**Background**

Small and medium machine shops want their machining centres to run through the night without an operator. We sell machine tool accessories to them from a catalogue, and need a floor-standing six-axis robot arm with its gripping tooling. It stands beside the machine, takes out the finished part and puts in the next blank. About 1,500 will be sold a year. It is a mid-range product: price matters, but a stopped machine costs the customer more.

**Goals**

- Carry 12 kg at the tool face, tooling included, at 1420 mm from the base axis to the wrist centre.
- Exchange a finished part for a blank in one visit. Parts are round, 75 to 80 mm across and up to 3 kg each. Seat the blank against the chuck and clear chips from it.
- Turn at 200°/s or more on the three main axes, and at 350°/s or more on the wrist axes, all moving together.
- Repeat a position within ±0.1 mm.
- Swing through 300° at the base, roll the forearm ±180°, and bend the wrist ±110° with the tooling on.

**Constraints**

- Mass with tooling: 160 kg at most.
- Feet within a 320 mm square, on floor plates with four M16 bolts on a 230 mm square. Plugs may overhang at the back.
- Tool face to suit our tooling range: 64 mm spigot, eight M4 on a 56 mm circle, one 4 mm dowel.
- Our existing controller cabinet supplies 200 V three-phase to the drives, and 90, 24 and 5 V. Shop air is at 6 bar.
- Coolant splash, oil and chips, three shifts a day. Leads and hoses must last through continual turning.
- If power or air fails, the arm must stay where it is and keep hold of the part.
- ISO 10218-1. If control is lost, the three main axes must be stopped mechanically at full speed, load and reach.
- Service on site with hand tools.

# The design

**What the load does to each axis**

The tooling comes to about 4 kg (an estimate), so with two 3 kg parts the tool face carries about 10 of its 12 kg. I size for 12 kg at the gripper centre, 212 mm beyond the wrist centre. That asks 12 × 9.81 × 0.212 = 25 N m of wrist bend and forearm roll.

With the arm stretched out level, the load hangs 1.48 m from the shoulder and gives 175 N m. With estimated link masses, the forearm and wrist add 160, the elbow 125 and the lower arm 35, so the shoulder holds about 495 N m. The elbow holds about 190 N m.

**Getting to 1420 mm**

The shoulder stands 150 mm forward of the base axis, the lower arm is 600 mm long, and the wrist lies 640 mm along the forearm and 200 mm off the elbow axis: 150 + 600 + √(640² + 200²) = 1420 mm. A gantry would reach as far, but needs a frame over every customer's machine. The 200 mm offset lets the roll axis pass above the elbow drive.

**Swapping parts in one visit**

One gripper would need a second visit, or a table inside the machine. Two three-jaw grippers sit back to back on a disc, and half a turn of the flange exchanges them. The finger faces stand 39 mm from centre and move ±3 mm, so they open to 84 mm and close to 72 mm. A sprung three-armed plate with 10 mm of stroke seats the blank, and a nozzle clears the chuck. At 580 N of grip and a friction of 0.15 the jaws hold 87 N, against 29 N of weight and up to 43 N from the sprung plate. That leaves only 15 N for acceleration, so these grippers are too weak to swing the heaviest parts at full speed.

**Base axis: the cables want the centre**

A motor on the axis would push the harness outside, where it would wrap round the base. So the reducer is hollow and the motor stands 97 mm to one side. The reducer's 32.54:1 alone would give 8 × 32.54 × 0.8 = 208 N m from the motor, against the reducer's 490. A 24:73 spur pair brings the ratio to 99 and the torque to 630 N m. At 230°/s the motor turns at 3,800 rpm, under its 4,000.

**Shoulder and elbow**

Both motors lie on their axes and drive cycloidal reducers, whose main bearings also carry the arm.

| Axis | Ratio | Motor gives | Reducer rated | Holds |
|---|---|---|---|---|
| Shoulder | 90 | 8 × 90 × 0.8 = 576 N m | 567 N m | 495 N m |
| Elbow | 125 | 4 × 125 × 0.8 = 400 N m | 245 N m | 190 N m |

The elbow's 4 N m motor at the shoulder would give only 288 N m. Speeds are 225 and 230°/s.

**A wrist that leaves room for hoses**

Wrist motors behind the elbow would need nested shafts through the roll axis, just where the lines must pass. Instead, two 400 W motors sit in the forearm and one under the elbow, leaving a 49 mm passage. Each drives a 2:1 spur pair and a hypoid set. At 70% efficiency, roll and bend get 0.65 × 72 × 0.7 = 33 N m, and the flange 0.65 × 50 × 0.7 = 23 N m. A part held 130 mm off the flange axis asks only 4 N m there.

The last drive crosses the bend axis through a pair of 35-tooth mitre gears, so bending the wrist also turns the flange. The controller takes that out with the flange motor, whose 6,000 rpm covers 720°/s of both motions together.

**Stopping a runaway**

At full reach and 230°/s the arm holds about 560 J, and its rotor brings that to some 700 J. A rigid stop would pass the whole blow into the castings. A mild-steel dog under the turret meets a tempered pin in the base, and bends. At the base axis's peak of 1,225 N m it sees 10 kN. On its 20 × 20 mm tongue, 37 mm from the root, that is 10,000 × 37 / 1,333 = 280 MPa, below the 345 at which the steel yields, so normal work never bends it. Shoulder and elbow have mild-steel pins under rubber caps. Dog and pins are replaced after an overrun. Pressed in with 0.03 mm, a shoulder pin would sit under about 95 MPa and take 95 × 3,317 × 0.12 = 38 kN to draw, which needs a puller. So each pin has a shank 4 mm thicker that slides into its socket, and a screwed plate, or at the elbow the cable bracket, holds it by the step.

**Materials and processes at 1,500 a year**

- **Base and turret:** grey and ductile iron, sand cast. Mass does no harm here.
- **Links beyond the shoulder:** A356, because every kilogram there loads the shoulder. Hollow pieces with cores are sand cast. The forearm is an open channel with a 6 mm web, so it leaves a permanent die; its cover carries none of the arm's load. Castings that carry load are heat-treated to T6 before milling.
- **Sheet covers and brackets, and the valve box:** laser-cut DC01, bent and powder-coated, which needs no tooling.
- **Motor hood:** rotationally moulded HDPE, since its double curves don't suit a brake.
- **Gears:** 16MnCr5, case-hardened. Shafts and hubs are turned steel with ground seats.

Motors, reducers, hypoid sets, bearings, seals, valves and gripper units are bought.

**Leads that twist instead of dragging**

Robot cable rated for 360° a metre needs 170/360 = 0.47 m of free length at the base, and 200/360 = 0.56 m at the forearm roll. A straight run through either joint is too short. So the harness takes a loose loop in the base before it rises, and another beside the forearm, under a guard, giving at least 0.55 and 0.64 m. Tool lines hang below the forearm in a conduit that ends on the bend axis, so the wrist bends it without drawing it along.

**Keeping coolant out and oil in**

Lip seals and O-rings close the gear chambers. The forearm cover sits on a rubber rim gasket and a foam end gasket, and the motor leads enter through a gland.

**Assembly and service**

The base reducer is built up and bolted to the base, then the turret is lowered on. The lower arm follows with both its reducers. Wrist, forearm and elbow are joined on the bench and hung as one. The harness is threaded with the base and roll axes at zero, then the covers go on. The motor hood is slotted to its rim, so it lifts off over plugged leads. Grooves at every joint take a gauge blade for zeroing.

**Check against the brief**

| Target | Verdict |
|---|---|
| 12 kg at 1420 mm | Met on holding torque; the shoulder has the least margin |
| One-visit exchange, 75 to 80 mm parts | Met, the jaws open to 84 and close to 72 mm |
| Seating and chip clearing | To be tested |
| Main axes 200°/s | Met for the axes, 225°/s at the slowest. Missed with a 3 kg part that points outward at full stretch: at 200°/s the swing adds 3 × 3.5² × 1.55 = 57 N to the plate's 43, and the jaws hold 87. A thrown part can hurt someone, so larger grippers are needed: at the axis's own 230°/s the 57 N become 75, a part that dips adds its weight, and with twofold margin this swing alone asks 2 × (√(75² + 29²) + 43) / 0.15 = 1,650 N. The other axes' share has to be worked out, and whether two such grippers stay within the 2 kg that the tool face has to spare must be checked. Neither the larger grippers nor their check valves are in the model that follows, and they hold up its release |
| Wrist axes 350°/s together | Met: bend and flange need 700 of 720°/s. Their single top speeds, 430 and 630°/s, cannot be used together |
| ±0.1 mm | To be tested. Spur backlash at the base alone can move the tool 0.14 mm at full stretch, so the handbook has every position approached from one side |
| Base swing 300° | Met, 340° |
| Roll ±180° | Met, ±200° |
| Bend ±110° with tooling | Met with the present grippers, ±125° when empty. From there to ±140° the controller checks the grippers against the forearm. A held 3 kg steel part, 80 × 76 mm, can strike the conduit guard from about ±120°, so the check must include the part and start at ±110°. The larger grippers come closer to the forearm, so with them ±110° and the controller's limit are still to be checked |
| 160 kg | Met, 137 kg estimated |
| Feet in 320 mm, 230 mm bolt square | Met, 283 mm; the plug overhangs behind |
| Tool face, supply voltages, 6 bar | Met: 64 mm spigot, eight M4 on 56 mm, 4 mm dowel; 200, 90, 24 and 5 V; grippers rated at 6 bar |
| Coolant, three shifts | To be tested; reducer and bearing life must also be calculated from a duty cycle |
| Lead life | To be tested. It relies on twist running into the loops, so no tie may be added between the holds. The sensor lead in the conduit takes roll and flange twist together, (200 + 270) / 360 = 1.31 m, with 0.68 m between the clips. Its whole free length has to be added up, or the controller must limit the two turns together |
| Power or air loss | Not yet shown for the arm: every motor has a brake, but the shoulder's must hold 495 / 90 = 5.5 N m and the elbow's 190 / 125 = 1.5, and their torque has to be confirmed with the maker. Missed for the grip: the grippers close by spring, but at rest a 3 kg part needs (29 + 43) / 0.15 = 480 N, too much to expect of the spring, so each gripper needs a piloted check valve at its closing port to keep the air in, with a hand vent to let it out for service. The valve's size and place have to be worked out with the larger grippers, and the grip without air is then to be tested |
| Mechanical stops, ISO 10218-1 | Fitted on all three axes and to be tested, but missed on paper at the base. The dog's tongue bends fully at 345 × 2,000 = 690 N m, so 700 J turn it about 1 rad, more if the motor still drives. It is 50 mm long and the pin begins 37 mm below its root, so by this sum it slips off after acos(37 / 50) = 0.74 rad. It must be thicker, and the pin and its socket must then be checked for the higher load |
| Hand-tool service | Met for covers, plugs and the base's stop dog. The shoulder and elbow stop pins slide out once their plate or bracket is unscrewed; whether a bent one still comes out by hand is to be tested. Missed for the gear meshes, which are shimmed on a bench. For these, a question to the buyer: may they be reset in a workshop |
| Price | Not costed |

design.py (build123d, millimetres) builds the pieces and their assembly, and ends with product, the parts list, where each made piece names the folder of its shop programs. Its other words: bodies: what moves as one, the first standing still; joins: how the copies of a body hold; joints: a tree, each at 0 in the pose drawn; loops: pins that close a linkage; couples: gears, screws, belts and cables; springs: their two ends; cables: drawn only; order: each copy with the way it comes from, and how far; show: about six seconds of the product at work; stands: false if it is held, hung or bolted down; mounted: what a wall, door or bench holds; yearly: how many are made in a year; spec: the ratings, loads, sizes and flows of such a product; drives: what moves each axis; tools: tool points with their payload. Part 1 of 5:

FILE: design.py
"""Six-axis hollow-wrist machine tending arm, 12 kg at 1420 mm, with a double three-jaw gripper."""

from functools import cache
from math import acos, atan2, ceil, cos, degrees, hypot, pi, radians, sin, tan
from typing import NamedTuple

from build123d import *


# ---------------------------------------------------------------- axes and pose

SHOULDER = (150, 450)
ARM_LENGTH = 600
ELBOW_OFFSET = 200
FOREARM_LENGTH = 640
FLANGE_FACE = 100
POSE = {"J1": -90, "J2": -46.5, "J3": -61.5, "J4": 0, "J5": -48, "J6": 0}
# J5 and J6 have the bare wrist's ranges. With the conduit on, the controller allows J5 140 and J6 270 each way;
# where J5 is past 125, its tool check keeps the grippers off the forearm and the conduit guard.
RANGES = {"J1": (-170, 170), "J2": (-100, 160), "J3": (-90, 180), "J4": (-200, 200), "J5": (-190, 190), "J6": (-450, 450)}

# Each link's frame has x along the link and y along the shoulder axis.
ARM = Pos(SHOULDER[0], 0, SHOULDER[1]) * Rot(0, POSE["J2"] - 90, 0)
ELBOW = ARM * Pos(ARM_LENGTH, 0, 0) * Rot(0, 90 - POSE["J3"], 0)
FOREARM = ELBOW * Pos(0, 0, ELBOW_OFFSET) * Rot(POSE["J4"], 0, 0)
HEAD = FOREARM * Pos(FOREARM_LENGTH, 0, 0) * Rot(0, -POSE["J5"], 0)
TOOL = HEAD * Rot(POSE["J6"], 0, 0)
J3_AXIS, J4_AXIS, J5_AXIS = (ARM_LENGTH, 0), (0, ELBOW_OFFSET), (FOREARM_LENGTH, 0)

# ---------------------------------------------------------------- house standards

DRAFT = tan(radians(2))
STOCK = 2.5  # on machined faces of castings
PLAY, RING_PLAY = 0.04, 0.1  # comes off every pilot, and off a clamp ring in a milled seat
CUP_TIGHT, RING_TIGHT = 0.04, 0.015  # interference in light alloy: of a drawn needle cup, and of a ball bearing in its N7 seat
SHIM = 0.5  # a laminated shim of 1 is peeled to about this to set a mesh; each lies in a stack that a nut or screw closes up
PINCH = 0.2  # how far a clamped bearing ring stands proud of its seat: more than its width tolerance of 0.12
LEAD, DEBURRED = 0.5, 0.1  # lead-in chamfer, and a mouth that no chamfer mill reaches
EDGE_BREAK = 0.3  # on pieces too large to tumble: brushed on sheet; milled on castings, and not drawn there
PITCH = {3: 0.5, 4: 0.7, 5: 0.8, 6: 1, 8: 1.25, 10: 1.5}
CLEARANCE = {3: 3.4, 4: 4.5, 5: 5.5, 6: 6.6, 8: 9, 10: 11}
COUNTERBORE = {3: 6.5, 4: 8, 5: 10, 6: 11, 8: 14, 10: 18}
CAP_HEAD = {3: (5.5, 2.5), 4: (7, 3), 5: (8.5, 4), 6: (10, 5), 8: (13, 6), 10: (16, 8)}  # ISO 4762: head, key
BUTTON_HEAD = {3: (5.7, 2), 4: (7.6, 2.5), 5: (9.5, 3), 6: (10.5, 4), 8: (14, 5)}  # ISO 7380: head, key

# ---------------------------------------------------------------- sketches and features
# A "way" is an axis such as "+Y", a "level" a coordinate along it, and a point the two other coordinates in order.
# Corners are (u, v) or (u, v, radius).


def toward(way):
    return Vector(*[(-1 if way[0] == "-" else 1) * (way[-1] == axis) for axis in "XYZ"])


def spot(way, level, point=(0, 0)):
    u, v = point[:2]
    return Vector({"X": (level, u, v), "Y": (u, level, v), "Z": (u, v, level)}[way[-1]])


def place(way, level, point=(0, 0), turn=0):
    return Location(Plane(spot(way, level, point), toward("Y" if way[-1] == "X" else "X"), toward(way))) * Rot(0, 0, turn)


def polar(radius, angle, centre=(0, 0)):
    return centre[0] + radius * cos(radians(angle)), centre[1] + radius * sin(radians(angle))


def ring_of(count, circle, start=0, centre=(0, 0)):
    return [polar(circle / 2, start + 360 * k / count, centre) for k in range(count)]


def oblong(u0, u1, v0, v1, radius=0):
    return [(u0, v0, radius), (u1, v0, radius), (u1, v1, radius), (u0, v1, radius)]


def square(side, centre=(0, 0), radius=0):
    return oblong(centre[0] - side / 2, centre[0] + side / 2, centre[1] - side / 2, centre[1] + side / 2, radius)


def mirrored(half):
    """An outline that is symmetric about v = 0."""
    return [*half, *[(c[0], -c[1], *c[2:]) for c in reversed(half) if c[1]]]


def moved(corners, by):
    return [(c[0] + by[0], c[1] + by[1], *c[2:]) for c in corners]


def octagon(across, flat, radius=0):
    return mirrored([(across / 2, flat / 2, radius), (flat / 2, across / 2, radius), (-flat / 2, across / 2, radius), (-across / 2, flat / 2, radius)])


def legs(corners):
    """Each corner with the directions of its two sides, and its radius."""
    points = [Vector(*c[:2]) for c in corners]
    for k, p in enumerate(points):
        yield p, (points[k - 1] - p).normalized(), (points[(k + 1) % len(points)] - p).normalized(), (*corners[k], 0)[2]


def rounded(corners):
    """Each corner as its point, or as start, middle and end of its arc."""
    for p, a, b, radius in legs(corners):
        half = acos(a.dot(b)) / 2
        arc = [p + a * (radius / tan(half)), p + (a + b).normalized() * (radius / sin(half) - radius), p + b * (radius / tan(half))] if radius else [p]
        yield [(q.X, q.Y) for q in arc]


def inset(corners, by):
    hand = sum(p[0] * q[1] - q[0] * p[1] for p, q in zip(corners, [*corners[1:], corners[0]]))
    smaller = []
    for p, a, b, radius in legs(corners):
        turn = b.cross(a).Z * (1 if hand > 0 else -1)
        q = p + (a + b) * (by / turn)
        smaller.append((q.X, q.Y, radius and max(radius - by * (1 if turn > 0 else -1), 1)))
    return smaller


def sketch(way, level, corners):
    """A face from a list of corners, or from a circle (u, v, d)."""
    if isinstance(corners, tuple):
        return Face(Wire.make_circle(corners[2] / 2, Plane(place(way, level, corners))))
    runs = [[spot(way, level, p) for p in run] for run in rounded(corners)]
    sides = []
    for run, following in zip(runs, [*runs[1:], runs[0]]):
        sides += [Edge.make_three_point_arc(*run)] if len(run) == 3 else []
        sides.append(Edge.make_line(run[-1], following[0]))
    return Face(Wire(sides))


def prism(way, corners, low, high, mode=Mode.ADD):
    extrude(sketch(way, low, corners), high - low, dir=toward(way[-1]), mode=mode)


def spin(corners, at=Location(), mode=Mode.ADD):
    """Revolves an outline of (radius, z) about the z axis of a place."""
    revolve(sketch("Y", 0, corners).moved(at), Axis(at.position, Plane(at).z_dir), mode=mode)


def rod(way, point, d, low, high, mode=Mode.ADD):
    spin(oblong(0, d / 2, 0, high - low), place(way[-1], low, point), mode)


def blend(radius):
    """Fillets the corner that the last feature made with the casting."""
    fillet(edges(Select.NEW), radius)


def drafted(way, corners, parting, *ends, edge=3, mode=Mode.ADD):
    """A cast pad that tapers from its parting to one end or two, with rounded edges there."""
    sections = [sketch(way, level, inset(corners, DRAFT * abs(level - parting))) for level in sorted((parting, *ends))]
    pad = Solid.make_loft([section.outer_wire() for section in sections], ruled=True)
    rims = [e for e in pad.edges() if any(abs(e.center().dot(toward(way)) - end) < 0.01 for end in ends)]
    add(pad.fillet(edge, rims) if edge else pad, mode=mode)


def cast_boss(way, point, d, root, tip, mode=Mode.ADD):
    height = abs(tip - root)
    spin([(0, 0), (d / 2 + DRAFT * height, 0), (d / 2, height, 2), (0, height)], place(way, root, point), mode)


def eased(rows, step):
    """Rows at even steps along straight runs between the given ones, eased at each knee."""
    def at(x):
        a, b = next((pair for pair in zip(rows, rows[1:]) if x <= pair[1][0]), rows[-2:])
        return [u + (v - u) * (x - a[0]) / (b[0] - a[0]) for u, v in zip(a, b)]
    count = round((rows[-1][0] - rows[0][0]) / step)
    stations = [rows[0][0] + (rows[-1][0] - rows[0][0]) * k / count for k in range(count + 1)]
    return [[sum(values) / 3 for values in zip(at(x - 0.7 * step), at(x), at(x + 0.7 * step))] for x in stations]


def spun(corners):
    return Solid.revolve(sketch("Y", 0, corners), 360, Axis.Z)


class Flat(NamedTuple):
    """A milled face or pocket: all inside the outline goes, from top down to floor."""
    name: str
    way: str
    corners: list
    top: float
    floor: float

    def rooms(self):
        return [Solid.extrude(sketch(self.way, self.floor, self.corners), toward(self.way) * (abs(self.top - self.floor) + 1))]


class Seat(NamedTuple):
    """A round seat from face to floor. One with a lead-in is a fit, H7."""
    name: str
    way: str
    point: tuple
    d: float
    face: float
    floor: float
    lead: float = LEAD

    def rooms(self):
        r, depth = self.d / 2, abs(self.face - self.floor)
        mouth = [(r, -self.lead), (r + self.lead, 0)] if self.lead else [(r, 0)]
        return [spun([(0, -depth), (r, -depth), *mouth, (0, 0)]).moved(place(self.way, self.face, self.point))]


class Spigot(NamedTuple):
    """A round boss that is left standing: all between d and outside goes, from face down to floor."""
    name: str
    way: str
    point: tuple
    d: float
    outside: float
    face: float
    floor: float
    lead: float = 0

    def rooms(self):
        r, depth = self.d / 2, abs(self.face - self.floor)
        tip = [(r - self.lead, 0), (r, -self.lead)] if self.lead else [(r, 0)]
        return [spun([(r, -depth), (self.outside / 2, -depth), (self.outside / 2, 0), *tip]).moved(place(self.way, self.face, self.point))]


class BoreThread(NamedTuple):
    """A fine thread in a seat that is milled at core size."""
    name: str
    way: str
    point: tuple
    d: float
    pitch: float
    face: float
    floor: float

    def rooms(self):
        return Seat(self.name, self.way, self.point, self.d, self.face, self.floor, 0).rooms()


ZERO_MARK = 2  # Each link has a groove of this width beside its joint. At the axis's zero a gauge blade enters both links' grooves


def zero_mark(way, top, floor, u=0, v=0):
    """One of u and v is the groove's two ends, the other its centre line."""
    (u0, u1), (v0, v1) = (span if isinstance(span, tuple) else (span - ZERO_MARK / 2, span + ZERO_MARK / 2) for span in (u, v))
    return Flat("zero mark", way, oblong(u0, u1, v0, v1, 0.4 * ZERO_MARK), top, floor)


class FaceSeal(NamedTuple):
    """An O-ring in a step at the mouth of a bore: squeezed 20 to 25% by what is screwed on, and filling the step to 80%."""
    way: str
    point: tuple
    face: float
    bore: float
    cord: float

    @property
    def floor(self):
        return self.face - sum(toward(self.way)) * {1: 0.75, 1.5: 1.15, 2: 1.6}[self.cord]

    def seat(self):
        return Seat("O-ring step", self.way, self.point, self.bore + 2.6 * self.cord, self.face + sum(toward(self.way)) * PINCH, self.floor, 0)

    def on(self, link=Location()):
        return link * place(self.way, (self.face + self.floor) / 2, self.point) * make_o_ring(self.bore, self.cord)


class Holes(NamedTuple):
    """Like holes, each under its place: drilled at core size, then tapped or reamed to d, below a counterbore."""
    name: str
    places: list
    core: float
    drilled: float
    d: float = 0
    depth: float = 0
    pitch: float = 0
    sink_d: float = 0
    sink: float = 0

    def rooms(self):
        side = [(0, -self.drilled - self.core / 2 * tan(radians(20))), (self.core / 2, -self.drilled)]
        if self.d:
            side += [(self.core / 2, -self.depth), (self.d / 2, -self.depth)]
        side += [(self.d / 2, -0.3), (self.d / 2 + 0.3, 0)] if 0 < self.d < 14 and not self.pitch else [(side[-1][0], 0)]
        if self.sink:
            side += [(self.sink_d / 2, 0), (self.sink_d / 2, self.sink)]
        room = spun(list(dict.fromkeys([*side, (0, self.sink)])))
        return [room.moved(at) for at in self.places]


def drilled(name, way, level, points, d, depth):
    return Holes(name, [place(way, level, p) for p in points], d, depth)


def spotfaced(name, way, level, points, d, height):
    return Holes(name, [place(way, level, p) for p in points], 0, 0, sink_d=d, sink=height)


def reamed(name, way, level, points, d, depth, beyond=1.5):
    return Holes(name, [place(way, level, p) for p in points], d - 0.2, depth + beyond, d, depth)


def threaded(name, way, level, points, d, depth, pitch=None):
    pitch = pitch or PITCH[d]
    return Holes(name, [place(way, level, p) for p in points], round(d - pitch, 1), depth + 2 * pitch, d, depth, pitch)


class Screws(NamedTuple):
    """A set of screws, in its link's frame. The heads look along way and bear at level; grip is what they clamp.

    Cap screws are class 12.9. All go in with threadlocker, which also seals the threads that are open to a gear chamber.
    """
    name: str
    way: str
    level: float
    points: list
    size: int
    length: int
    grip: float
    kind: str = "ISO4762"

    def places(self, inside=Location(), down=0):
        return [inside.inverse() * place(self.way, self.level, p) * Pos(0, 0, -down) for p in self.points]

    def cleared(self, inside=Location(), sink=0, skip=0, wall=None):
        return Holes(self.name, self.places(inside, skip), CLEARANCE[self.size], (wall or self.grip - skip) + 1, sink_d=COUNTERBORE[self.size], sink=sink)

    def tapped(self, inside=Location(), through=0):
        pitch = PITCH[self.size]
        depth = ceil((through or self.length - self.grip) + 2 * pitch)
        return Holes(self.name, self.places(inside, self.grip), round(self.size - pitch, 1), depth + 2 * pitch, self.size, depth, pitch)

    def threads(self, inside=Location()):
        holes = self.tapped(inside)
        return [thread(self.size, at, holes.depth) for at in holes.places]

    @property
    def copies(self):
        return copies(self.name, len(self.points))

    def on(self, link=Location()):
        return [link * at * make_screw(self.kind, self.size, self.length) for at in self.places()]


def thread(d, at, depth, pitch=None, male=False):
    return {"male": male, "d": d, "pitch": pitch or PITCH[d], "from": list(at.position), "to": list((at * Pos(0, 0, -depth)).position)}


def copies(name, count, first=1):
    return [f"{name}-{first + k}" for k in range(count)]


def machine(*features):
    add([room for feature in features for room in feature.rooms()], mode=Mode.SUBTRACT)


def stepped(start, outside, inside=None, lead=LEAD):
    """The half section of a turned piece from steps (diameter, up to z), with every outside corner chamfered."""
    sides = []
    for steps in (outside, inside or [(0, outside[-1][1])]):
        begins = [start, *[step[1] for step in steps]]
        sides.append([p for (d, z, *end), z0 in zip(steps, begins) for p in ((d / 2, z0), ((*end, d)[0] / 2, z))])
    section = []
    for p, a, b, _ in legs(sharp := list(dict.fromkeys(sides[0] + sides[1][::-1]))):
        k = sharp.index((p.X, p.Y))
        shortest = min((Vector(*sharp[n % len(sharp)]) - p).length for n in (k - 1, k + 1))
        size = min(lead, 0.4 * shortest)
        section += [p + a * size, p + b * size] if lead and p.X and b.cross(a).Z > 0.99 else [p]
    return [(round(p.X, 3), round(p.Y, 3)) for p in section]


def cut_teeth(module, teeth, low, high):
    """Involute teeth, 20 degrees, with one tooth on the x axis."""
    pitch = module * teeth / 2
    base, root, beyond = pitch * cos(radians(20)), pitch - 1.25 * module, pitch + 1.1 * module
    radii = [max(base, root), pitch, beyond]
    flanks = [[spot("Z", low, polar(r, 180 / teeth + side * half_gap(module, teeth, r))) for r in radii] for side in (-1, 1)]
    floor = [spot("Z", low, polar(root, 180 / teeth + side * half_gap(module, teeth, base))) for side in (-1, 1) if root < base]
    bottom = [flanks[0][0], *floor, flanks[1][0]]
    lines = [*zip(bottom, bottom[1:]), *[(flank[2], spot("Z", low, polar(beyond + module, 180 / teeth))) for flank in flanks]]
    gap = Face(Wire([*[Edge.make_three_point_arc(*flank) for flank in flanks], *[Edge.make_line(*line) for line in lines]]))
    extrude([gap.rotate(Axis.Z, 360 * k / teeth) for k in range(teeth)], high - low, dir=(0, 0, 1), mode=Mode.SUBTRACT)


BACKLASH = 0.05  # of the module, off each tooth of a spur gear; the reduction that follows leaves under 0.5 minutes of it


def half_gap(module, teeth, radius, backlash=BACKLASH):
    """Half the angle between two teeth at a radius."""
    slope = acos(min(module * teeth / 2 * cos(radians(20)) / radius, 1))
    return degrees((pi / 2 + backlash) / teeth + tan(slope) - slope - tan(radians(20)) + radians(20))


class Panel(NamedTuple):
    """A flat of a sheet piece. Holes are (u, v, d) or outlines. A flange (p, q, angle, panel) bends up on the left of p to q."""
    corners: list
    holes: list = ()
    flanges: list = ()


class Sheet(NamedTuple):
    """A bent piece; its inside radius is its thickness."""
    thickness: float
    at: Location
    panel: Panel


def bend_places(thickness, at, p, q, angle):
    """A bend's edge, its axis, and the flange beyond it."""
    edge = at * Pos(*p) * Rot(0, 0, degrees(atan2(q[1] - p[1], q[0] - p[0])))
    centre = Pos(0, 0, 2 * thickness if angle > 0 else -thickness)
    return edge, Axis((edge * centre).position, Plane(edge).x_dir * angle), edge * centre * Rot(angle, 0, 0) * centre.inverse()


def fold(thickness, at, panel):
    extrude(sketch("Z", 0, panel.corners).moved(at), thickness, dir=Plane(at).z_dir)
    if panel.holes:
        extrude([sketch("Z", 0, hole).moved(at) for hole in panel.holes], thickness, dir=Plane(at).z_dir, mode=Mode.SUBTRACT)
    for p, q, angle, flange in panel.flanges:
        edge, axis, beyond = bend_places(thickness, at, p, q, angle)
        revolve(sketch("Y", 0, oblong(0, hypot(q[0] - p[0], q[1] - p[1]), 0, thickness)).moved(edge), axis, abs(angle))
        fold(thickness, beyond, flange)


def break_cut_edges(sheet, shortest=5):
    """Chamfers both skins of a sheet piece along its cuts."""
    normals = {}
    for face in sheet.faces():
        for edge in face.edges():
            normals.setdefault(edge, []).append(face.normal_at(edge @ 0.5))
    chamfer([edge for edge, sides in normals.items() if sides[0].dot(sides[-1]) < 0.5 and edge.length > shortest], EDGE_BREAK)


def pierced(screws, flip=1):
    return [(u, flip * v, CLEARANCE[screws.size]) for u, v in screws.points]


# ---------------------------------------------------------------- bought drive units


class Motor(NamedTuple):
    """An AC servo motor with brake and absolute encoder. Its flange face is z = 0 and its shaft points up."""
    side: float
    flat: float
    corners: float
    flange: float
    pilot: float
    pilot_height: float
    circle: float
    screw: int
    body: float
    length: float
    shaft: float
    shaft_length: float
    key: float
    end_screw: int


LARGE = Motor(130, 54, 165, 12, 110, 5, 145, 8, 152, 190, 19, 55, 6, 6)
MEDIUM = Motor(90, 34, 116, 10, 80, 4, 100, 6, 128, 163, 14, 30, 5, 5)
SMALL = Motor(60, 27, 78, 7, 50, 3, 70, 4, 84, 108, 8, 26.5, 2, 3)


class Reducer(NamedTuple):
    """A cycloidal reducer. Its carrier's mounting face is z = 0; the case's flange lies between two heights, and its O-ring at a third."""
    carrier: float
    pilot: float
    outside: float
    flange: tuple
    height: float
    bore: float
    seal: float


J1_UNIT = Reducer(160, 182, 222, (7, 52), 76, 57, 72)
J2_UNIT = Reducer(118, 136, 159, (19, 45), 62, 32, 49)
J3_UNIT = Reducer(94, 113, 133, (19, 37), 56, 24, 41)
KEY_RISE = {2: 1, 3: 1.4, 5: 2.3, 6: 2.8}  # DIN 6885: depth of the hub's keyway by the key's width
END_WASHER = {3: (14, 1.5), 6: (25, 3)}  # diameter and thickness by screw
PLUG = (10, 1, 8)  # grease and oil plugs: DIN 906, M10 x 1, 8 long

# ---------------------------------------------------------------- base and J1

BASE_SIDE, ANCHOR_PITCH, FOOT = 283, 230, 16
BASE_TOP, BASE_SHOULDER, BASE_CEILING, BASE_WALL = 215, 208, 192, 8
BASE_HALF = (128, 104)  # at the floor and at the shoulder
PANEL_FACE, PANEL = -98, 2
J1_FACE, CASE_RING = 212, 16
TURRET_FACE = J1_FACE + J1_UNIT.flange[1] + CASE_RING
# The tempered pin stands low, so the stop dog gives way before the pin or its socket
STOP_PIN, STOP_PIN_SIZE, STOP_PIN_DEPTH, STOP_BOSS = (0, 122), (20, 75), 59, 38
J1_MARK = 90
BATTERY, CONNECTOR, CONNECTOR_FLANGE, EARTH = (-46, 76), (68, 124), 12, (16, 48)
AIR_INLETS = [(18, 130), (18, 88)]
J1_MODULE, J1_TEETH = 2, (24, 73)
J1_MOTOR = (0, J1_MODULE * sum(J1_TEETH) / 2)
J1_MOTOR_FACE, CENTRE_GEAR_FACE, SADDLE_PAD, TURRET_CROWN = 360, 305, 336, 342
CENTRE_BEARING, CENTRE_BEARING_AT = (65, 85, 10), 320.5  # holds the centre gear's upper end; the lower one runs in the reducer
CENTRE_FLOAT = 0.5  # the reducer sets the gear's height, so the outer ring slides in its seat with this room above it
CENTRE_SEAT_FLOOR = CENTRE_BEARING_AT + CENTRE_BEARING[2] + CENTRE_FLOAT

AT_J1 = place("+Z", J1_FACE)
AT_CENTRE_GEAR = place("+Z", CENTRE_GEAR_FACE, turn=90 + 180 / J1_TEETH[1])
AT_J1_MOTOR = place("-Z", J1_MOTOR_FACE, J1_MOTOR, 180)
AT_J1_ROTOR = place("-Z", J1_MOTOR_FACE, J1_MOTOR, 90)

J1_CARRIER_SCREWS = Screws("J1 carrier screw", "-Z", BASE_CEILING + 2, ring_of(8, 120, 22.5), 10, 35, 18)
TUBE_SCREWS = Screws("Tube screw", "-Z", J1_FACE - 5, ring_of(4, 68, 45), 4, 12, 5)
CENTRE_GEAR_SCREWS = Screws("Centre gear screw", "+Z", CENTRE_GEAR_FACE + 8, ring_of(6, 82), 5, 16, 8)
# The reducer's eight through holes take a steel ring, and the ring takes the turret's screws, which must miss the tower and the motor.
J1_RING_SCREWS = Screws("J1 ring screw", "-Z", TURRET_FACE - CASE_RING - 36, ring_of(8, 204, 11.25), 8, 50, 36)
J1_CASE_SCREWS = Screws("J1 case screw", "+Z", TURRET_FACE + 30, [polar(102, a) for a in (42, 138, 160, 200, 228, 249, 270, 291, 312)], 8, 45, 30)
J1_MOTOR_SCREWS = Screws("J1 motor screw", "+Z", J1_MOTOR_FACE + LARGE.flange, ring_of(4, LARGE.circle, 45, J1_MOTOR), 8, 25, LARGE.flange)
PANEL_SCREWS = Screws("Panel screw", "-Y", PANEL_FACE - PANEL, [(-80, 198), (0, 198), (80, 198), (-95, 36), (95, 36)], 5, 10, PANEL)
BATTERY_SCREWS = Screws("Battery screw", "-Y", PANEL_FACE - PANEL - 8, ring_of(2, 72, 0, BATTERY), 4, 20, 8 + PANEL, "ISO7380")
CONNECTOR_SCREWS = Screws("Connector screw", "-Y", PANEL_FACE - PANEL - CONNECTOR_FLANGE, [p[:2] for p in moved(oblong(-16, 16, -57, 57), CONNECTOR)], 4, 20, CONNECTOR_FLANGE + PANEL)
BASE_EARTH_SCREW = Screws("Base earth screw", "-Z", BASE_CEILING + 0.6, [(74, 0)], 5, 8, 1, "ISO7380")
# The harness twists between two like brackets, and two ties bind it to each. The turret's holds it on the axis, high under the cover.
# The base's holds it level, beside the axis, and from there it runs through a loose loop up into the tube
HARNESS_PADS, HARNESS_FOOT, HARNESS_LINE = (BASE_CEILING + 1.5, TURRET_CROWN + 2), mirrored([(-51, 8)]), (0, -8)
BASE_BRACKET_OFFSET, BASE_BRACKET_TURN = 102, 45
HARNESS_BRACKETS = [place("-Z", HARNESS_PADS[0], polar(BASE_BRACKET_OFFSET, BASE_BRACKET_TURN), -BASE_BRACKET_TURN), place("+Z", HARNESS_PADS[1])]
HARNESS_SCREWS = [Screws(f"{link} bracket screw", way, (at * Pos(0, 0, 2)).position.Z, [tuple((at * Pos(*p)).position)[:2] for p in HARNESS_FOOT], 5, 10, 2)
                  for link, way, at in zip(("Base", "Turret"), ("-Z", "+Z"), HARNESS_BRACKETS)]
# Grease goes in at the base's side, which is also the drain, rises through the reducer and the gears, and leaves at the turret
GREASE_WAY, GREASE_RISER, GREASE_INLET, GREASE_FACE = 6, (48, 10.5), 199, 106
J1_INLET_PLUG = threaded("J1 grease inlet", "+X", GREASE_FACE, [(GREASE_RISER[1], GREASE_INLET)], PLUG[0], 12, PLUG[1])
J1_GREASE_SEAL = FaceSeal("+Z", GREASE_RISER, J1_FACE, GREASE_WAY, 1.5)


def base_section(z, wall=0):
    half = BASE_HALF[0] + (BASE_HALF[1] - BASE_HALF[0]) * z / BASE_SHOULDER - wall
    back = PANEL_FACE + 1.5 + wall + z * DRAFT / 2
    return sketch("Z", z, [(-half, back, 14 - wall), (half, back, 14 - wall), (half, 30 + half, half - 1), (-half, 30 + half, half - 1)])


def base_front(wall=0):
    return [(142 - wall, -30), (200, -30), (200, 230), (137 - wall, 230)]


@cache
def base_skin():
    edge = BASE_SIDE / 2
    with BuildPart() as skin:
        loft([base_section(0), base_section(BASE_SHOULDER)])
        fillet(skin.edges().group_by(Axis.Z)[-1], 5)
        cast_boss("+Z", (STOP_PIN[0], STOP_PIN[1] - 6), STOP_BOSS - 2, 150, BASE_TOP + STOCK)  # the stop boss's root
        blend(8)
        cast_boss("+Z", STOP_PIN, STOP_BOSS, 90, BASE_TOP + STOCK)
        prism("X", base_front(), -edge, edge, Mode.SUBTRACT)
        for hand in (1, -1):
            for end in (1, -1):
                foot = [(56, 50, 6), (edge - 16, 50, 6), (edge, 66, 6), (edge, edge - 12, 6), (edge - 12, edge, 6), (72, edge, 6), (56, edge - 16, 6)]
                drafted("Z", [(hand * x, end * y, r) for x, y, r in foot], 0, FOOT + 1)
                blend(2 if end > 0 else 6)
        drafted("Z", oblong(-109, 109, PANEL_FACE - 9, -70, 12), 0, BASE_SHOULDER - 1, edge=0)
        prism("Y", oblong(-120, 120, FOOT + 8, 220), PANEL_FACE - 12, PANEL_FACE, Mode.SUBTRACT)
        cast_boss("+Z", (0, 0), 180, BASE_CEILING, BASE_TOP + STOCK)
        blend(5)
        extrude(skin.faces().sort_by(Axis.Z)[0], STOCK)
    return skin.part


@cache
def base_room():
    with BuildPart() as room:
        loft([base_section(-25, BASE_WALL), base_section(BASE_CEILING, BASE_WALL)])
        fillet(room.edges().group_by(Axis.Z)[-1], 5)
        prism("X", base_front(BASE_WALL), -BASE_SIDE, BASE_SIDE, Mode.SUBTRACT)
        drafted("Y", oblong(-STOP_BOSS / 2, STOP_BOSS / 2, BASE_TOP - STOP_PIN_DEPTH - 14, BASE_TOP, 14), 150, STOP_PIN[1] - STOP_BOSS / 2, edge=8, mode=Mode.SUBTRACT)
        drafted("Z", square(24, (GREASE_FACE - 8, GREASE_RISER[1]), 4), BASE_CEILING + 1, BASE_CEILING - 6, edge=2, mode=Mode.SUBTRACT)  # under the grease inlet
        prism("Y", oblong(-90, 90, 41, 188, 6), PANEL_FACE - 1, -60)
    return room.part


ANCHORS = [p[:2] for p in square(ANCHOR_PITCH)]
TOP_HOLES, FOOT_HOLES = ring_of(4, 120), [p[:2] for p in oblong(-88, 88, -131, 131)]  # they bolt the casting to its fixture
BASE_CUTS = [
    Flat("sole", "-Z", square(BASE_SIDE + 60, radius=32), -STOCK, 0),
    J1_CARRIER_SCREWS.cleared(sink=3),
    BASE_EARTH_SCREW.tapped()._replace(sink_d=18, sink=2),
    Holes("harness bracket", [HARNESS_BRACKETS[0] * Pos(-39, 0)], 0, 0, sink_d=48, sink=3),
    HARNESS_SCREWS[0].tapped(),
    Flat("top", "+Z", oblong(-110, 110, -110, 160, 32), BASE_TOP + STOCK, BASE_TOP),
    Seat("J1 carrier pilot", "+Z", (0, 0), J1_UNIT.carrier, BASE_TOP, J1_FACE),
    Seat("cable way", "+Z", (0, 0), 84, J1_FACE, BASE_CEILING - 1, 0),
    J1_GREASE_SEAL.seat(),
    drilled("grease riser", "+Z", J1_FACE, [GREASE_RISER], GREASE_WAY, J1_FACE - GREASE_INLET + GREASE_WAY / 2),
    reamed("stop pin", "+Z", BASE_TOP, [STOP_PIN], STOP_PIN_SIZE[0] - 0.02, STOP_PIN_DEPTH),
    spotfaced("M16 anchor", "+Z", FOOT - 1, ANCHORS, 30, 4),
    zero_mark("+Z", BASE_SHOULDER + 1, BASE_SHOULDER - 2, -J1_MARK, (PANEL_FACE - 2, -76)),
]
BASE_JIG_HOLES = [
    drilled("M16 anchor", "+Z", FOOT + 2, ANCHORS, 18, 22),
    drilled("fixture bolt", "+Z", FOOT + 2, FOOT_HOLES, 6.6, 22),
    drilled("fixture bolt", "+Z", BASE_TOP + STOCK, TOP_HOLES, 6.6, 27),
    PANEL_SCREWS.tapped(through=16),
    J1_INLET_PLUG,
    Holes("grease way", J1_INLET_PLUG.places, GREASE_WAY, GREASE_FACE - GREASE_RISER[0] - 1),
]


def make_base():
    with BuildPart() as base:
        add(base_skin())
        add(base_room(), mode=Mode.SUBTRACT)
        machine(*BASE_JIG_HOLES, *BASE_CUTS)
    return base.part


CONNECTOR_PANEL = Sheet(PANEL, place("-Y", PANEL_FACE), Panel(
    oblong(-102, 102, 27, 206, 5),
    [square(58, BATTERY, 3), moved(oblong(-16, 16, -47, 47, 3), CONNECTOR), *[(*p, 14.2) for p in AIR_INLETS], (*EARTH, 6.2),
     *pierced(PANEL_SCREWS), *pierced(BATTERY_SCREWS), *[(*p, 5.4) for p in CONNECTOR_SCREWS.points]]))


def make_connector_panel():
    with BuildPart() as panel:
        fold(*CONNECTOR_PANEL)
    return panel.part


CABLE_TUBE = stepped(-5, [(78, 0), (J1_UNIT.bore - PLAY, 8), (55, 130)], [(49, 130)], lead=1)
CABLE_TUBE_GROOVE = (54.7, 3, 2)  # root, start, width: O-ring 55 x 1.5
CABLE_TUBE_CUTS = [TUBE_SCREWS.cleared(AT_J1)]


def groove(root, start, width):
    spin(oblong(root / 2, root / 2 + 5, start, start + width), mode=Mode.SUBTRACT)


def make_cable_tube():
    with BuildPart() as tube:
        spin(CABLE_TUBE)
        groove(*CABLE_TUBE_GROOVE)
        machine(*CABLE_TUBE_CUTS)
    return tube.part


J1_CASE_RING = stepped(TURRET_FACE - CASE_RING, [(J1_UNIT.outside, TURRET_FACE)], [(J1_UNIT.pilot, TURRET_FACE)], 1)
J1_CASE_RING_CUTS = [threaded("case screw", "+Z", TURRET_FACE, J1_CASE_SCREWS.points + J1_RING_SCREWS.points, 8, CASE_RING + 3)]


def make_j1_case_ring():
    with BuildPart() as ring:
        spin(J1_CASE_RING)
        machine(*J1_CASE_RING_CUTS)
    return ring.part


CENTRE_GEAR_WIDTH, CENTRE_GEAR_BORE, CENTRE_GEAR_PILOT, CENTRE_FIT = 14, 68, 7, CENTRE_BEARING[0] + 0.02
CENTRE_JOURNAL = (CENTRE_BEARING_AT - CENTRE_GEAR_FACE, CENTRE_BEARING_AT - CENTRE_GEAR_FACE + CENTRE_BEARING[2])
CENTRE_GEAR = stepped(0, [(J1_MODULE * (J1_TEETH[1] + 2), CENTRE_GEAR_WIDTH), (70, CENTRE_JOURNAL[0]), (CENTRE_FIT, CENTRE_JOURNAL[1])],
                      [(CENTRE_GEAR_BORE, CENTRE_GEAR_PILOT), (58, CENTRE_JOURNAL[1])])
CENTRE_GEAR_CUTS = [CENTRE_GEAR_SCREWS.cleared(AT_CENTRE_GEAR, sink=CENTRE_GEAR_WIDTH - CENTRE_GEAR_SCREWS.grip)]


def make_centre_gear():
    with BuildPart() as gear:
        spin(CENTRE_GEAR)
        machine(*CENTRE_GEAR_CUTS)
        cut_teeth(J1_MODULE, J1_TEETH[1], 0, CENTRE_GEAR_WIDTH)
    return gear.part


class Gear(NamedTuple):
    """A keyed spur gear: its hub begins at z = 0, and its teeth follow."""
    module: float
    teeth: int
    hub: float
    hub_length: float
    length: float
    bore: float
    key: float

    def section(self, bore=None):
        return stepped(0, [(self.hub, self.hub_length), (self.module * (self.teeth + 2), self.length)], [(bore or self.bore, self.length)], 0.3)


J1_PINION = Gear(J1_MODULE, J1_TEETH[0], 34, 22, 40, LARGE.shaft, LARGE.key)
J1_PINION_END = LARGE.shaft_length + 2


def keyway(bore, key, low, high):
    prism("Z", oblong(0, bore / 2 + KEY_RISE[key], -key / 2, key / 2), low, high, Mode.SUBTRACT)


def keyed_gear(gear):
    with BuildPart() as blank:
        spin(gear.section())
        keyway(gear.bore, gear.key, 0, gear.length)
        cut_teeth(gear.module, gear.teeth, gear.hub_length, gear.length)
    return blank.part


def make_j1_pinion():
    return keyed_gear(J1_PINION)


# ---------------------------------------------------------------- turret and J2

J2_FACE, J2_MOTOR_FACE = -38, -9


class Stop(NamedTuple):
    """A mild-steel pin under a rubber cap. Its thicker shank slides into a socket, and a sheet piece holds it by the step. It bends in an overrun, and is then drawn out by its thread and replaced.

    Face, tip and top are the y of the socket's mouth, the pin's end and the cap's end.
    """
    d: float
    sunk: float
    face: float
    top: float
    cap: tuple

    @property
    def tip(self):
        return self.top + CAP_END

    def section(self):
        return stepped(-self.sunk, [(self.d + STOP_STEP - PLAY, 0), (self.d, self.face - self.tip)], lead=1)

    def sockets(self, points):
        return [Seat("stop pin", "-Y", p, self.d + STOP_STEP, self.face, self.face + self.sunk) for p in points]

    def screws(self, name, points):
        return Screws(name, "-Y", self.tip - 2, points, 8, 10, 2, "ISO7380")

    def cuts(self):
        return [self.screws("cap screw", [(0, 0)]).tapped(place("-Y", self.face))]


CAP_END, STOP_STEP = 6, 4
# J2's peak torque puts 220 MPa in a pin. At full speed it yields at 795 N m and 36 kN, and bends 29 degrees for the arm's 400 J; J2 runs on 7.
J2_STOP = Stop(24, 44, -40, -78, (36, 20))
BUFFERS = [polar(104, a, SHOULDER) for a in (214, 256)]
COVER_POST, HOOD_PAD, TURRET_SOLE = -88.5, 165, TURRET_FACE - 5.5
LIFTING_EYES = [(-52, 294), (52, 294)]
EYE_THREAD = (10, 21)  # the shank of a DIN 580 M10 eye bolt is 17 long, so its collar seats
TOWER = [(40, 292, 8), (158, 286, 14), (232, 390, 30), (232, 532, 60), (68, 532, 60), (68, 440, 60), (43, 398, 30)]
AT_J2 = place("-Y", J2_FACE, SHOULDER)
AT_J2_MOTOR = place("-Y", J2_MOTOR_FACE, SHOULDER, -90)

J2_CARRIER_SCREWS = Screws("J2 carrier screw", "+Y", J2_FACE + 14, ring_of(10, 88, 0, SHOULDER), 8, 25, 14)
J2_MOTOR_SCREWS = Screws("J2 motor screw", "+Y", J2_MOTOR_FACE + LARGE.flange, ring_of(4, LARGE.circle, 45, SHOULDER), 8, 25, LARGE.flange)
BUFFER_SCREWS = J2_STOP.screws("Buffer screw", BUFFERS)
# The keeper lies midway between the two pins' directions from the shoulder, and beyond them, so a pin that bends toward the other doesn't jam it
KEEPER_ANGLE, KEEPER_REACH, KEEPER_WALL = 235, 117, 3
PIN_KEEPER_SCREW = Screws("Pin keeper screw", "-Y", J2_STOP.face - KEEPER_WALL, [polar(KEEPER_REACH, KEEPER_ANGLE, SHOULDER)], 5, 12, KEEPER_WALL, "ISO7380")
DOG_SCREWS = Screws("Dog screw", "-Z", TURRET_FACE - 12, [(-123, -26), (-123, 26)], 8, 25, 12)
TURRET_COVER_SCREWS = Screws("Turret cover screw", "-X", COVER_POST - 1.5, [(0, 370), (0, 393)], 5, 10, 1.5)
HOOD_SCREWS = Screws("Hood screw", "+Y", HOOD_PAD + 3, [(-30, 353), (30, 353)], 5, 12, 3, "ISO7380")
SADDLE_SCREWS = Screws("Saddle screw", "+Z", SADDLE_PAD + 2, [(-72, -44), (-40, -56)], 5, 10, 2, "ISO7380")
J1_MOTOR_SEAL, J2_FACE_SEAL = FaceSeal("+Z", J1_MOTOR, J1_MOTOR_FACE, LARGE.pilot, 2), FaceSeal("-Y", SHOULDER, J2_FACE, 42, 2)
# J1's grease outlet and vent lies above the mesh and the centre bearing, and leaves a cushion of air under the motor
J1_OUTLET_PLUG = threaded("J1 grease outlet", "+Y", HOOD_PAD - 1, [(0, 336)], PLUG[0], 10, PLUG[1])._replace(sink_d=14, sink=3)


@cache
def turret_skin():
    sole = TURRET_SOLE
    with BuildPart() as buttress:
        drafted("Y", [(112, sole + 2, 6), (147, sole + 2, 6), (231, 390, 30), (231, 450, 5), (212, 450, 5), (212, 392, 8), (158, 318, 10), (100, 318, 6)], 0, 66, edge=0)
        prism("X", [(64, sole - 2), (80, sole - 2), (80, 460), (16, 460)], 90, 240, Mode.SUBTRACT)
        fillet(buttress.edges(Select.NEW), 3)
    with BuildPart() as motor_pad:
        drafted("Y", [(-42, sole + 1, 4), (42, sole + 1, 4), (42, 316, 6), (66, 334, 8), (66, 368, 4), (-66, 368, 4), (-66, 334, 8), (-42, 316, 6)], 31, HOOD_PAD + STOCK, edge=0)
        rod("Z", J1_MOTOR, LARGE.corners, sole, 370, Mode.INTERSECT)
    with BuildPart() as skin:
        spin([(0, sole), (127, sole), (127, 301, 12), (108, 326, 14), (0, SADDLE_PAD + 8)])
        drafted("Y", TOWER, 0, J2_FACE + 2, 20, edge=4)
        blend(10)
        add(buttress.part)
        add(motor_pad.part)
        drafted("Y", oblong(-144, -100, sole + 1, 323, 4), 0, -45, 45)  # stop lug
        blend(10)
        drafted("Y", oblong(COVER_POST - STOCK, -72, 320, 404, 5), 0, -13, 13)
        blend(8)
        drafted("Y", oblong(122, 178, 524, 541, 5), 0, -34, 16, edge=2)  # eye pad
        blend(4)
        drafted("Y", oblong(-84, -30, 314, SADDLE_PAD + 5, 6), 0, -66, edge=2)  # saddle pad
        drafted("Y", oblong(-62, -39, 326, HARNESS_PADS[1] + STOCK, 3), 0, -16, 16, edge=2)  # harness pad
        spin([(0, 330), (56, 330), (43, TURRET_CROWN + 0.5, 3), (0, TURRET_CROWN + 6)])  # crown
        for x, z in LIFTING_EYES:
            drafted("Y", oblong(x - 22, x + 22, sole + 0.5, z + 19, 8), 0, -135, 135, edge=2)
            blend(3)
        cast_boss("-Y", SHOULDER, 132, -30, J2_FACE - 4 - STOCK)
        blend(4)
        for point in BUFFERS:
            cast_boss("-Y", point, J2_STOP.cap[0], -20, J2_STOP.face - STOCK)
            blend(3)
        cast_boss("-Y", PIN_KEEPER_SCREW.points[0], 20, -20, J2_STOP.face - STOCK)
        drafted("Y", square(133, SHOULDER, 30), 30, J2_MOTOR_FACE + STOCK, mode=Mode.SUBTRACT)
        cast_boss("-Y", SHOULDER, LARGE.pilot - 7, 0, J2_CARRIER_SCREWS.level + STOCK, Mode.SUBTRACT)
        drafted("Y", [(148, 328, 5), (160, 328, 5), (193, 372, 6), (148, 372, 6)], 30, -20, edge=2, mode=Mode.SUBTRACT)
        prism("X", [(0, sole + 0.1), (130, sole + 2.9), (130, 260), (-130, 260), (-130, sole + 2.9)], -130, 130, Mode.SUBTRACT)  # draft
    return skin.part


@cache
def turret_room():
    with BuildPart() as room:
        spin([(0, 245), (77, 245), (77, 319, 4), (28, 319), (28, 350), (0, 350)])
    return room.part


TURRET_CUTS = [
    Flat("sole", "-Z", oblong(-180, 200, -170, 200, 32), TURRET_SOLE, TURRET_FACE),
    Seat("gear chamber", "-Z", (0, 0), 160, TURRET_FACE, 322, 0),
    Seat("centre bearing", "-Z", (0, 0), CENTRE_BEARING[1], 322, CENTRE_SEAT_FLOOR),
    Seat("bearing relief", "-Z", (0, 0), 79, CENTRE_SEAT_FLOOR, CENTRE_SEAT_FLOOR + 1, 0),
    Seat("J1 case pilot", "-Z", (0, 0), J1_UNIT.pilot, TURRET_FACE, TURRET_FACE + 9, 1),
    drilled("J1 case screw", "-Z", TURRET_FACE, J1_CASE_SCREWS.points, CLEARANCE[8], 50),
    DOG_SCREWS.tapped(),
    zero_mark("-Z", TURRET_FACE, TURRET_FACE + 1.5, (-93, -76), J1_MARK),
    Flat("J1 motor face", "+Z", oblong(-95, 74, 22, 190, 10), 368, J1_MOTOR_FACE),
    Flat("saddle pad", "+Z", [(-105, -90, 10), (-14, -90, 10), (-14, -45, 10), (-44, -18, 10), (-105, -18, 10)], TURRET_CROWN + 2, SADDLE_PAD),
    Flat("harness pad", "+Z", oblong(-68, -32, -20, 20, 6), HARNESS_PADS[1] + STOCK, HARNESS_PADS[1]),
    Seat("crown", "+Z", (0, 0), 74, 369, TURRET_CROWN, 0),
    Seat("tube seal", "+Z", (0, 0), 72, TURRET_CROWN, TURRET_CROWN - 8, DEBURRED),
    Seat("tube way", "+Z", (0, 0), 62, TURRET_CROWN - 8, TURRET_CROWN - 11, 0),
    J1_MOTOR_SEAL.seat(),
    Seat("J1 motor pilot", "+Z", J1_MOTOR, LARGE.pilot, J1_MOTOR_SEAL.floor, J1_MOTOR_FACE - 6, 0.3),
    Seat("pinion chamber", "+Z", J1_MOTOR, 56, J1_MOTOR_FACE - 6, 292, 0),
    Flat("eye pad", "+Z", oblong(105, 195, -50, 35, 10), 541, 537),
    threaded("eye bolt", "+Z", 537, [(SHOULDER[0], -20)], *EYE_THREAD),
    zero_mark("+Z", 537, 535.5, SHOULDER[0], (-37, -27)),
    threaded("equipment tap", "+Z", 321.5, [(-132, -20), (-132, 20)], 6, 10)._replace(sink_d=10, sink=2),
    spotfaced("J1 case screw", "+Z", J1_CASE_SCREWS.level, J1_CASE_SCREWS.points, COUNTERBORE[8], 24),
    J1_MOTOR_SCREWS.tapped(),
    SADDLE_SCREWS.tapped(),
    HARNESS_SCREWS[1].tapped(),
    *[Seat("stop boss", "-Y", p, 40, J2_STOP.face - STOCK - 1, J2_STOP.face, 0) for p in [*BUFFERS, *PIN_KEEPER_SCREW.points]],
    Seat("J2 boss", "-Y", SHOULDER, 140, J2_FACE - 5 - STOCK, J2_FACE - 4, 0),
    Seat("J2 carrier pilot", "-Y", SHOULDER, J2_UNIT.carrier, J2_FACE - 4, J2_FACE),
    J2_FACE_SEAL.seat(),
    *J2_STOP.sockets(BUFFERS),
    PIN_KEEPER_SCREW.tapped(),
    threaded("transport bracket", "-Y", -135, LIFTING_EYES, *EYE_THREAD),
    Flat("J2 motor face", "+Y", square(137, SHOULDER, 30), 40, J2_MOTOR_FACE),
    Seat("J2 motor pilot", "+Y", SHOULDER, LARGE.pilot, J2_MOTOR_FACE, J2_CARRIER_SCREWS.level),
    Seat("input seal", "+Y", SHOULDER, 42, J2_CARRIER_SCREWS.level, J2_CARRIER_SCREWS.level - 7),
    Seat("input way", "+Y", SHOULDER, 34, J2_CARRIER_SCREWS.level - 7, J2_FACE - 1, 0),
    Flat("hood pad", "+Y", oblong(-90, 90, 260, 385, 10), HOOD_PAD + STOCK, HOOD_PAD),
    J2_CARRIER_SCREWS.cleared(),
    J2_MOTOR_SCREWS.tapped(),
    HOOD_SCREWS.tapped(),
    Flat("cover post", "-X", oblong(-35, 35, 352, 425, 10), COVER_POST - STOCK, COVER_POST),
    TURRET_COVER_SCREWS.tapped(),
    J1_OUTLET_PLUG,
    Holes("J1 grease way", J1_OUTLET_PLUG.places, GREASE_WAY, 41),
]

def make_turret():
    with BuildPart() as turret:
        add(turret_skin())
        add(turret_room(), mode=Mode.SUBTRACT)
        machine(*TURRET_CUTS)
    return turret.part


def stop_pin(stop):
    with BuildPart() as pin:
        spin(stop.section())
        machine(*stop.cuts())
    return pin.part


def make_j2_stop_pin():
    return stop_pin(J2_STOP)


# Its straight edge clears both pins by 0.3 and covers their steps
PIN_KEEPER = Sheet(KEEPER_WALL, place("-Y", J2_STOP.face, SHOULDER, KEEPER_ANGLE), Panel(
    mirrored([(109.4, 43), (116, 43, 3), (126, 12, 5)]), [(KEEPER_REACH, 0, CLEARANCE[5])]))


def make_pin_keeper():
    with BuildPart() as keeper:
        fold(*PIN_KEEPER)
    return keeper.part


# The mild-steel tongue meets the pin just past each end of the range, and stays elastic under J1's peak torque. In an overrun at full speed,
# reach and load it bends, stops the arm while it still bears on the pin
DOG_TONGUE, DOG_FOOT, DOG_DROP = 20, 72, 62
DOG_SIDE = [(DOG_FOOT / 2, 0), (DOG_FOOT / 2, -DOG_SCREWS.grip), (DOG_TONGUE / 2, -DOG_SCREWS.grip, 6), (DOG_TONGUE / 2, -DOG_DROP, 3)]
STOP_DOG = Sheet(20, Location(), Panel([*[(-u, *rest) for u, *rest in DOG_SIDE], *DOG_SIDE[::-1]]))
AT_STOP_DOG = place("+X", DOG_SCREWS.points[0][0] - STOP_DOG.thickness / 2, (0, TURRET_FACE))
STOP_DOG_CUTS = [DOG_SCREWS.cleared(AT_STOP_DOG)]


def make_stop_dog():
    with BuildPart() as dog:
        fold(*STOP_DOG)
        machine(*STOP_DOG_CUTS)
    return dog.part


HOOD_WALL, HOOD_RIM, HOOD_SIDES = 3, 345, (25, HOOD_PAD + 3)
HOOD = [(-96, 280, 0), (75, 280, 0), (75, 570, 60), (-143, 570, 85), (-143, 412, 150)]
HOOD_SLOT = oblong(-72, -36, HOOD_RIM - 20, 492, 16)  # open to the rim: the hood goes on and off over the J1 motor's plugged leads
HOOD_CUTS = [Holes("hood screw", HOOD_SCREWS.places(), 6.6, HOOD_WALL + 1), Flat("cable slot", "-Y", HOOD_SLOT, HOOD_SIDES[0] - 1, HOOD_SIDES[0] + 5)]


@cache
def hood_form(wall=0):
    with BuildPart() as form:
        drafted("Y", inset([(x, z, r or 34) for x, z, r in HOOD], wall), J1_MOTOR[1], HOOD_SIDES[0] + wall, HOOD_SIDES[1] - wall, edge=27 - wall)
    return form.part


def make_motor_hood():
    with BuildPart() as hood:
        add(hood_form())
        add(hood_form(HOOD_WALL), mode=Mode.SUBTRACT)
        split(bisect_by=Plane.XY.offset(HOOD_RIM))
        machine(*HOOD_CUTS)
    return hood.part


# The cover over the cable tube: rear wall, slope, roof, front wall, and the notched side that hangs from the roof.
COVER_SIDE = Panel([(0, 0), (94, 0), (94, 74), (-25, 74)], [], [((15, 74), (94, 74), 10, Panel([(0, 0), (79, 0), (79, 63, 5), (21, 63, 3), (21, 36, 3)]))])
COVER_FRONT = Panel([(0, 0), (54, 0), (54, 30, 4), (-4, 30, 4)])
COVER_ROOF = Panel(oblong(0, 54, 0, 98), [], [((0, 98), (54, 98), 90, COVER_FRONT), ((0, 2), (0, 96), 80, COVER_SIDE)])
TURRET_COVER = Sheet(1.5, place("+X", TURRET_COVER_SCREWS.level), Panel(
    oblong(-44, 22, 356, 422), pierced(TURRET_COVER_SCREWS),
    [((-44, 422), (22, 422), 18, Panel([(0, 0), (66, 0), (66, 77), (12, 77)], [], [((12, 77), (66, 77), 72, COVER_ROOF)]))]))


def make_turret_cover():
    with BuildPart() as cover:
        fold(*TURRET_COVER)
    return cover.part


TIE_SLOTS = [oblong(6, 9, 20, 28, 1), oblong(51, 54, 20, 28, 1)]
SLEEVE_SADDLE = Sheet(2, place("+Z", SADDLE_PAD), Panel(
    [(-86, -70), (-26, -70), (-26, -34, 5), (-86, -34, 5)], pierced(SADDLE_SCREWS),
    [((-26, -70), (-86, -70), -18, Panel([(0, 0), (60, 0), (60, 52, 8), (0, 52, 8)], TIE_SLOTS))]))


def make_sleeve_saddle():
    with BuildPart() as saddle:
        fold(*SLEEVE_SADDLE)
    return saddle.part


TIE, TIE_SPAN, TIE_SETBACK = (4.8, 1.3), 36, 8  # a cable tie's strap, the pitch of its two slots, and how far they lie from a tongue's end


def tie_slots(middle, at):
    return [oblong(u - 1.1, u + 1.1, at - 3.5, at + 3.5, 1) for u in (middle - TIE_SPAN / 2, middle + TIE_SPAN / 2)]


# The bundle is wrapped in sponge rubber where it is tied: along the paddle on the turret, and across it in the base
FOOT_HALF, FOOT_ENDS, PADDLE_HALF, PADDLE_TIES, CROSS_TIES = 13, (-58, -24), 22, (70, 80), (-5, 5)
PADDLE_END = PADDLE_TIES[1] + 6
PADDLE_MIDDLE, PADDLE_NECK = PADDLE_END - PADDLE_HALF, PADDLE_END - 2 * PADDLE_HALF
PADDLE_SIDE = [(FOOT_HALF, 0), (FOOT_HALF, PADDLE_NECK, 2), (PADDLE_HALF, PADDLE_NECK, 3), (PADDLE_HALF, PADDLE_END, 3)]
PADDLE_SLOTS = [*[slot for at in PADDLE_TIES for slot in tie_slots(FOOT_HALF, at)],
                *[[(u, v, radius) for v, u, radius in slot] for at in CROSS_TIES for slot in tie_slots(PADDLE_MIDDLE, FOOT_HALF + at)]]
PADDLE = Panel(moved([*PADDLE_SIDE, *[(-u, *rest) for u, *rest in PADDLE_SIDE[::-1]]], (FOOT_HALF, 0)), PADDLE_SLOTS)
PADDLE_BEND = ((FOOT_ENDS[1], FOOT_HALF), (FOOT_ENDS[1], -FOOT_HALF), 90)
HARNESS_BRACKET = Sheet(2, Location(), Panel(
    mirrored([(FOOT_ENDS[1], FOOT_HALF), (FOOT_ENDS[0], FOOT_HALF, 3)]), [(*p, CLEARANCE[5]) for p in HARNESS_FOOT], [(*PADDLE_BEND, PADDLE)]))
BASE_PADDLE, TURRET_PADDLE = (bend_places(HARNESS_BRACKET.thickness, at, *PADDLE_BEND)[2] * Pos(FOOT_HALF, 0) for at in HARNESS_BRACKETS)
BASE_TIES = [BASE_PADDLE * place("-Z", 0, (u, PADDLE_MIDDLE), -90) for u in CROSS_TIES]
TURRET_TIES = [TURRET_PADDLE * Pos(0, v, HARNESS_BRACKET.thickness) for v in PADDLE_TIES]


def make_harness_bracket():
    with BuildPart() as bracket:
        fold(*HARNESS_BRACKET)
    return bracket.part


# ---------------------------------------------------------------- lower arm

J3_FACE, J3_MOTOR_FACE = -66, -40
ARM_ROOT, ARM_TIP = J2_FACE - J2_UNIT.flange[1], J3_FACE - J3_UNIT.flange[1]
ARM_BACK, ARM_WALL, GROOVE_FLOOR = -194, 7, -174
# x; then y and half width of the inner face, of the widest line and of the outer face
ARM_ROWS = [
    (0, -80, 81, -101, 83, -134, 65),
    (70, -80, 80, -101, 82, -156, 58),
    (110, -88, 68, -110, 74, -168, 52),
    (200, -125, 43, -143, 54, -196, 41),
    (470, -125, 43, -145, 54, -196, 41),
    (515, -106, 54, -134, 60, -196, 42),
    (535, -100, 60, -128, 64, -188, 44),
    (600, -100, 67, -121, 69, -152, 52),
]
CORE_HOLES = [(x, 0) for x in (160, 300, 440)]
ARM_LUG, GREASE_PLUGS = (82, 117, -62), [(-6, -40), (-6, 40)]
# On the elbow. J3's peak torque puts 200 MPa in the pin. At full speed it yields at 335 N m and 30 kN at most, and bends 17 degrees for 97 J.
J3_STOP, J3_BUFFER_AT = Stop(18, 42, -72, -99, (28, 25)), (68, 55)
J3_LUG, OVERRUN = (511, 541, -83), 3  # the buffer meets this lug so many degrees past each end of the range
J3_STOPS = [polar(hypot(*J3_BUFFER_AT), degrees(atan2(*J3_BUFFER_AT[::-1])) - 90 + limit + past, J3_AXIS) for limit, past in zip(RANGES["J3"], (-OVERRUN, OVERRUN))]
AT_ARM_ROOT, AT_ARM_TIP = place("-Y", J2_FACE), place("-Y", J3_FACE, J3_AXIS)

J2_CASE_SCREWS = Screws("J2 case screw", "+Y", J2_FACE - J2_UNIT.flange[0], ring_of(16, 148, 11.25), 6, 40, 26)  # 14 of thread: 70 MPa of shear at 16 kN
J3_CASE_SCREWS = Screws("J3 case screw", "+Y", J3_FACE - J3_UNIT.flange[0], ring_of(16, 123, 11.25, J3_AXIS), 5, 30, 18)
ARM_COVER_SCREWS = Screws("Arm cover screw", "-Y", ARM_BACK - 2, [*mirrored([(212, 28), (512, 28)]), (237, 33.5)], 6, 12, 2)
ARM_ROOT_PLUGS = threaded("J2 grease plug", "-Y", -138, GREASE_PLUGS, PLUG[0], 16, PLUG[1])
ARM_TIP_PLUG = threaded("J3 grease plug", "-Y", -157, [J3_AXIS], PLUG[0], 17, PLUG[1])
ARM_VENT_PLUG = ARM_TIP_PLUG._replace(name="J3 grease outlet", places=[Pos(ARM_LENGTH + 60, -141.5, 0) * Rot(0, 0, -29) * place("+X", 0)])  # square to the hub's cone
ARM_EARTH_SCREW = Screws("Arm earth screw", "-Y", GROOVE_FLOOR + 0.6, [(236, 0)], 5, 6, 1, "ISO7380")
ARM_JIG_HOLES = [ARM_ROOT_PLUGS, ARM_TIP_PLUG, ARM_VENT_PLUG, drilled("fixture bolt", "-Y", GROOVE_FLOOR, CORE_HOLES[1:], 6.6, ARM_WALL + 2)]


def arm_half(row, wall=0):
    _, inner, inner_half, wide, wide_half, outer, outer_half = row
    if wall:
        outer, outer_half = max(outer + 29, GROOVE_FLOOR + wall), outer_half + 6
    inner -= 1.1 * wall
    return [(inner + DRAFT * inner_half, 0), (inner, inner_half - wall, 6), (wide, wide_half - wall, 16), (outer, outer_half - wall, 7), (outer - DRAFT * outer_half, 0)]


@cache
def arm_skin():
    rows = eased(ARM_ROWS, 20)
    with BuildPart() as skin:
        loft([sketch("X", row[0], mirrored(arm_half(row))) for row in rows])
        for row, way in ((rows[0], "-Y"), (rows[-1], "+Y")):
            revolve(sketch("X", row[0], arm_half(row)), Axis((row[0], 0, 0), toward(way)), 180)
        drafted("Z", oblong(*ARM_LUG[:2], -100, ARM_LUG[2] + STOCK, 5), 0, -36, 20)  # meets a buffer 3 degrees past each end of the range
        drafted("Z", oblong(*J3_LUG[:2], -122, J3_LUG[2] + STOCK, 5), 0, -44, 60)
        drafted("Z", oblong(48, 70, -133, -92, 9), 0, -83, 83, edge=2)  # clamping pads
    return skin.part


@cache
def arm_room():
    with BuildPart() as room:
        loft([sketch("X", row[0], mirrored(arm_half(row, ARM_WALL))) for row in eased(ARM_ROWS, 20)[5:-4]])
        for point in CORE_HOLES:
            rod("Y", point, 26, -140, -90)
    return room.part


def grease_room(point, d, face, seat, floor):
    depth = face - floor
    return spun([(0, -25), (d / 2, -25), (d / 2, face - seat, 4), (d / 2 - 12, depth, 5), (0, depth)]).moved(place("-Y", face, point))


@cache
def arm_groove():
    """The harness groove in the outer face, which opens out over the shoulder hub."""
    with BuildPart() as groove:
        prism("Z", [(2, -136), (66, -136, 8), (92, -150, 8), (200, GROOVE_FLOOR, 30), (570, GROOVE_FLOOR), (570, -220), (2, -220)], -60, 60)
        prism("Y", mirrored([(0, 57), (186, 31, 8), (196, 20, 6), (572, 20)]), -221, -130, Mode.INTERSECT)
    return groove.part


def arm_cores():
    return [arm_room(), arm_groove(), grease_room((0, 0), J2_UNIT.pilot - 6, ARM_ROOT, -104, -125), grease_room(J3_AXIS, J3_UNIT.pilot - 6, ARM_TIP, -126, -143)]
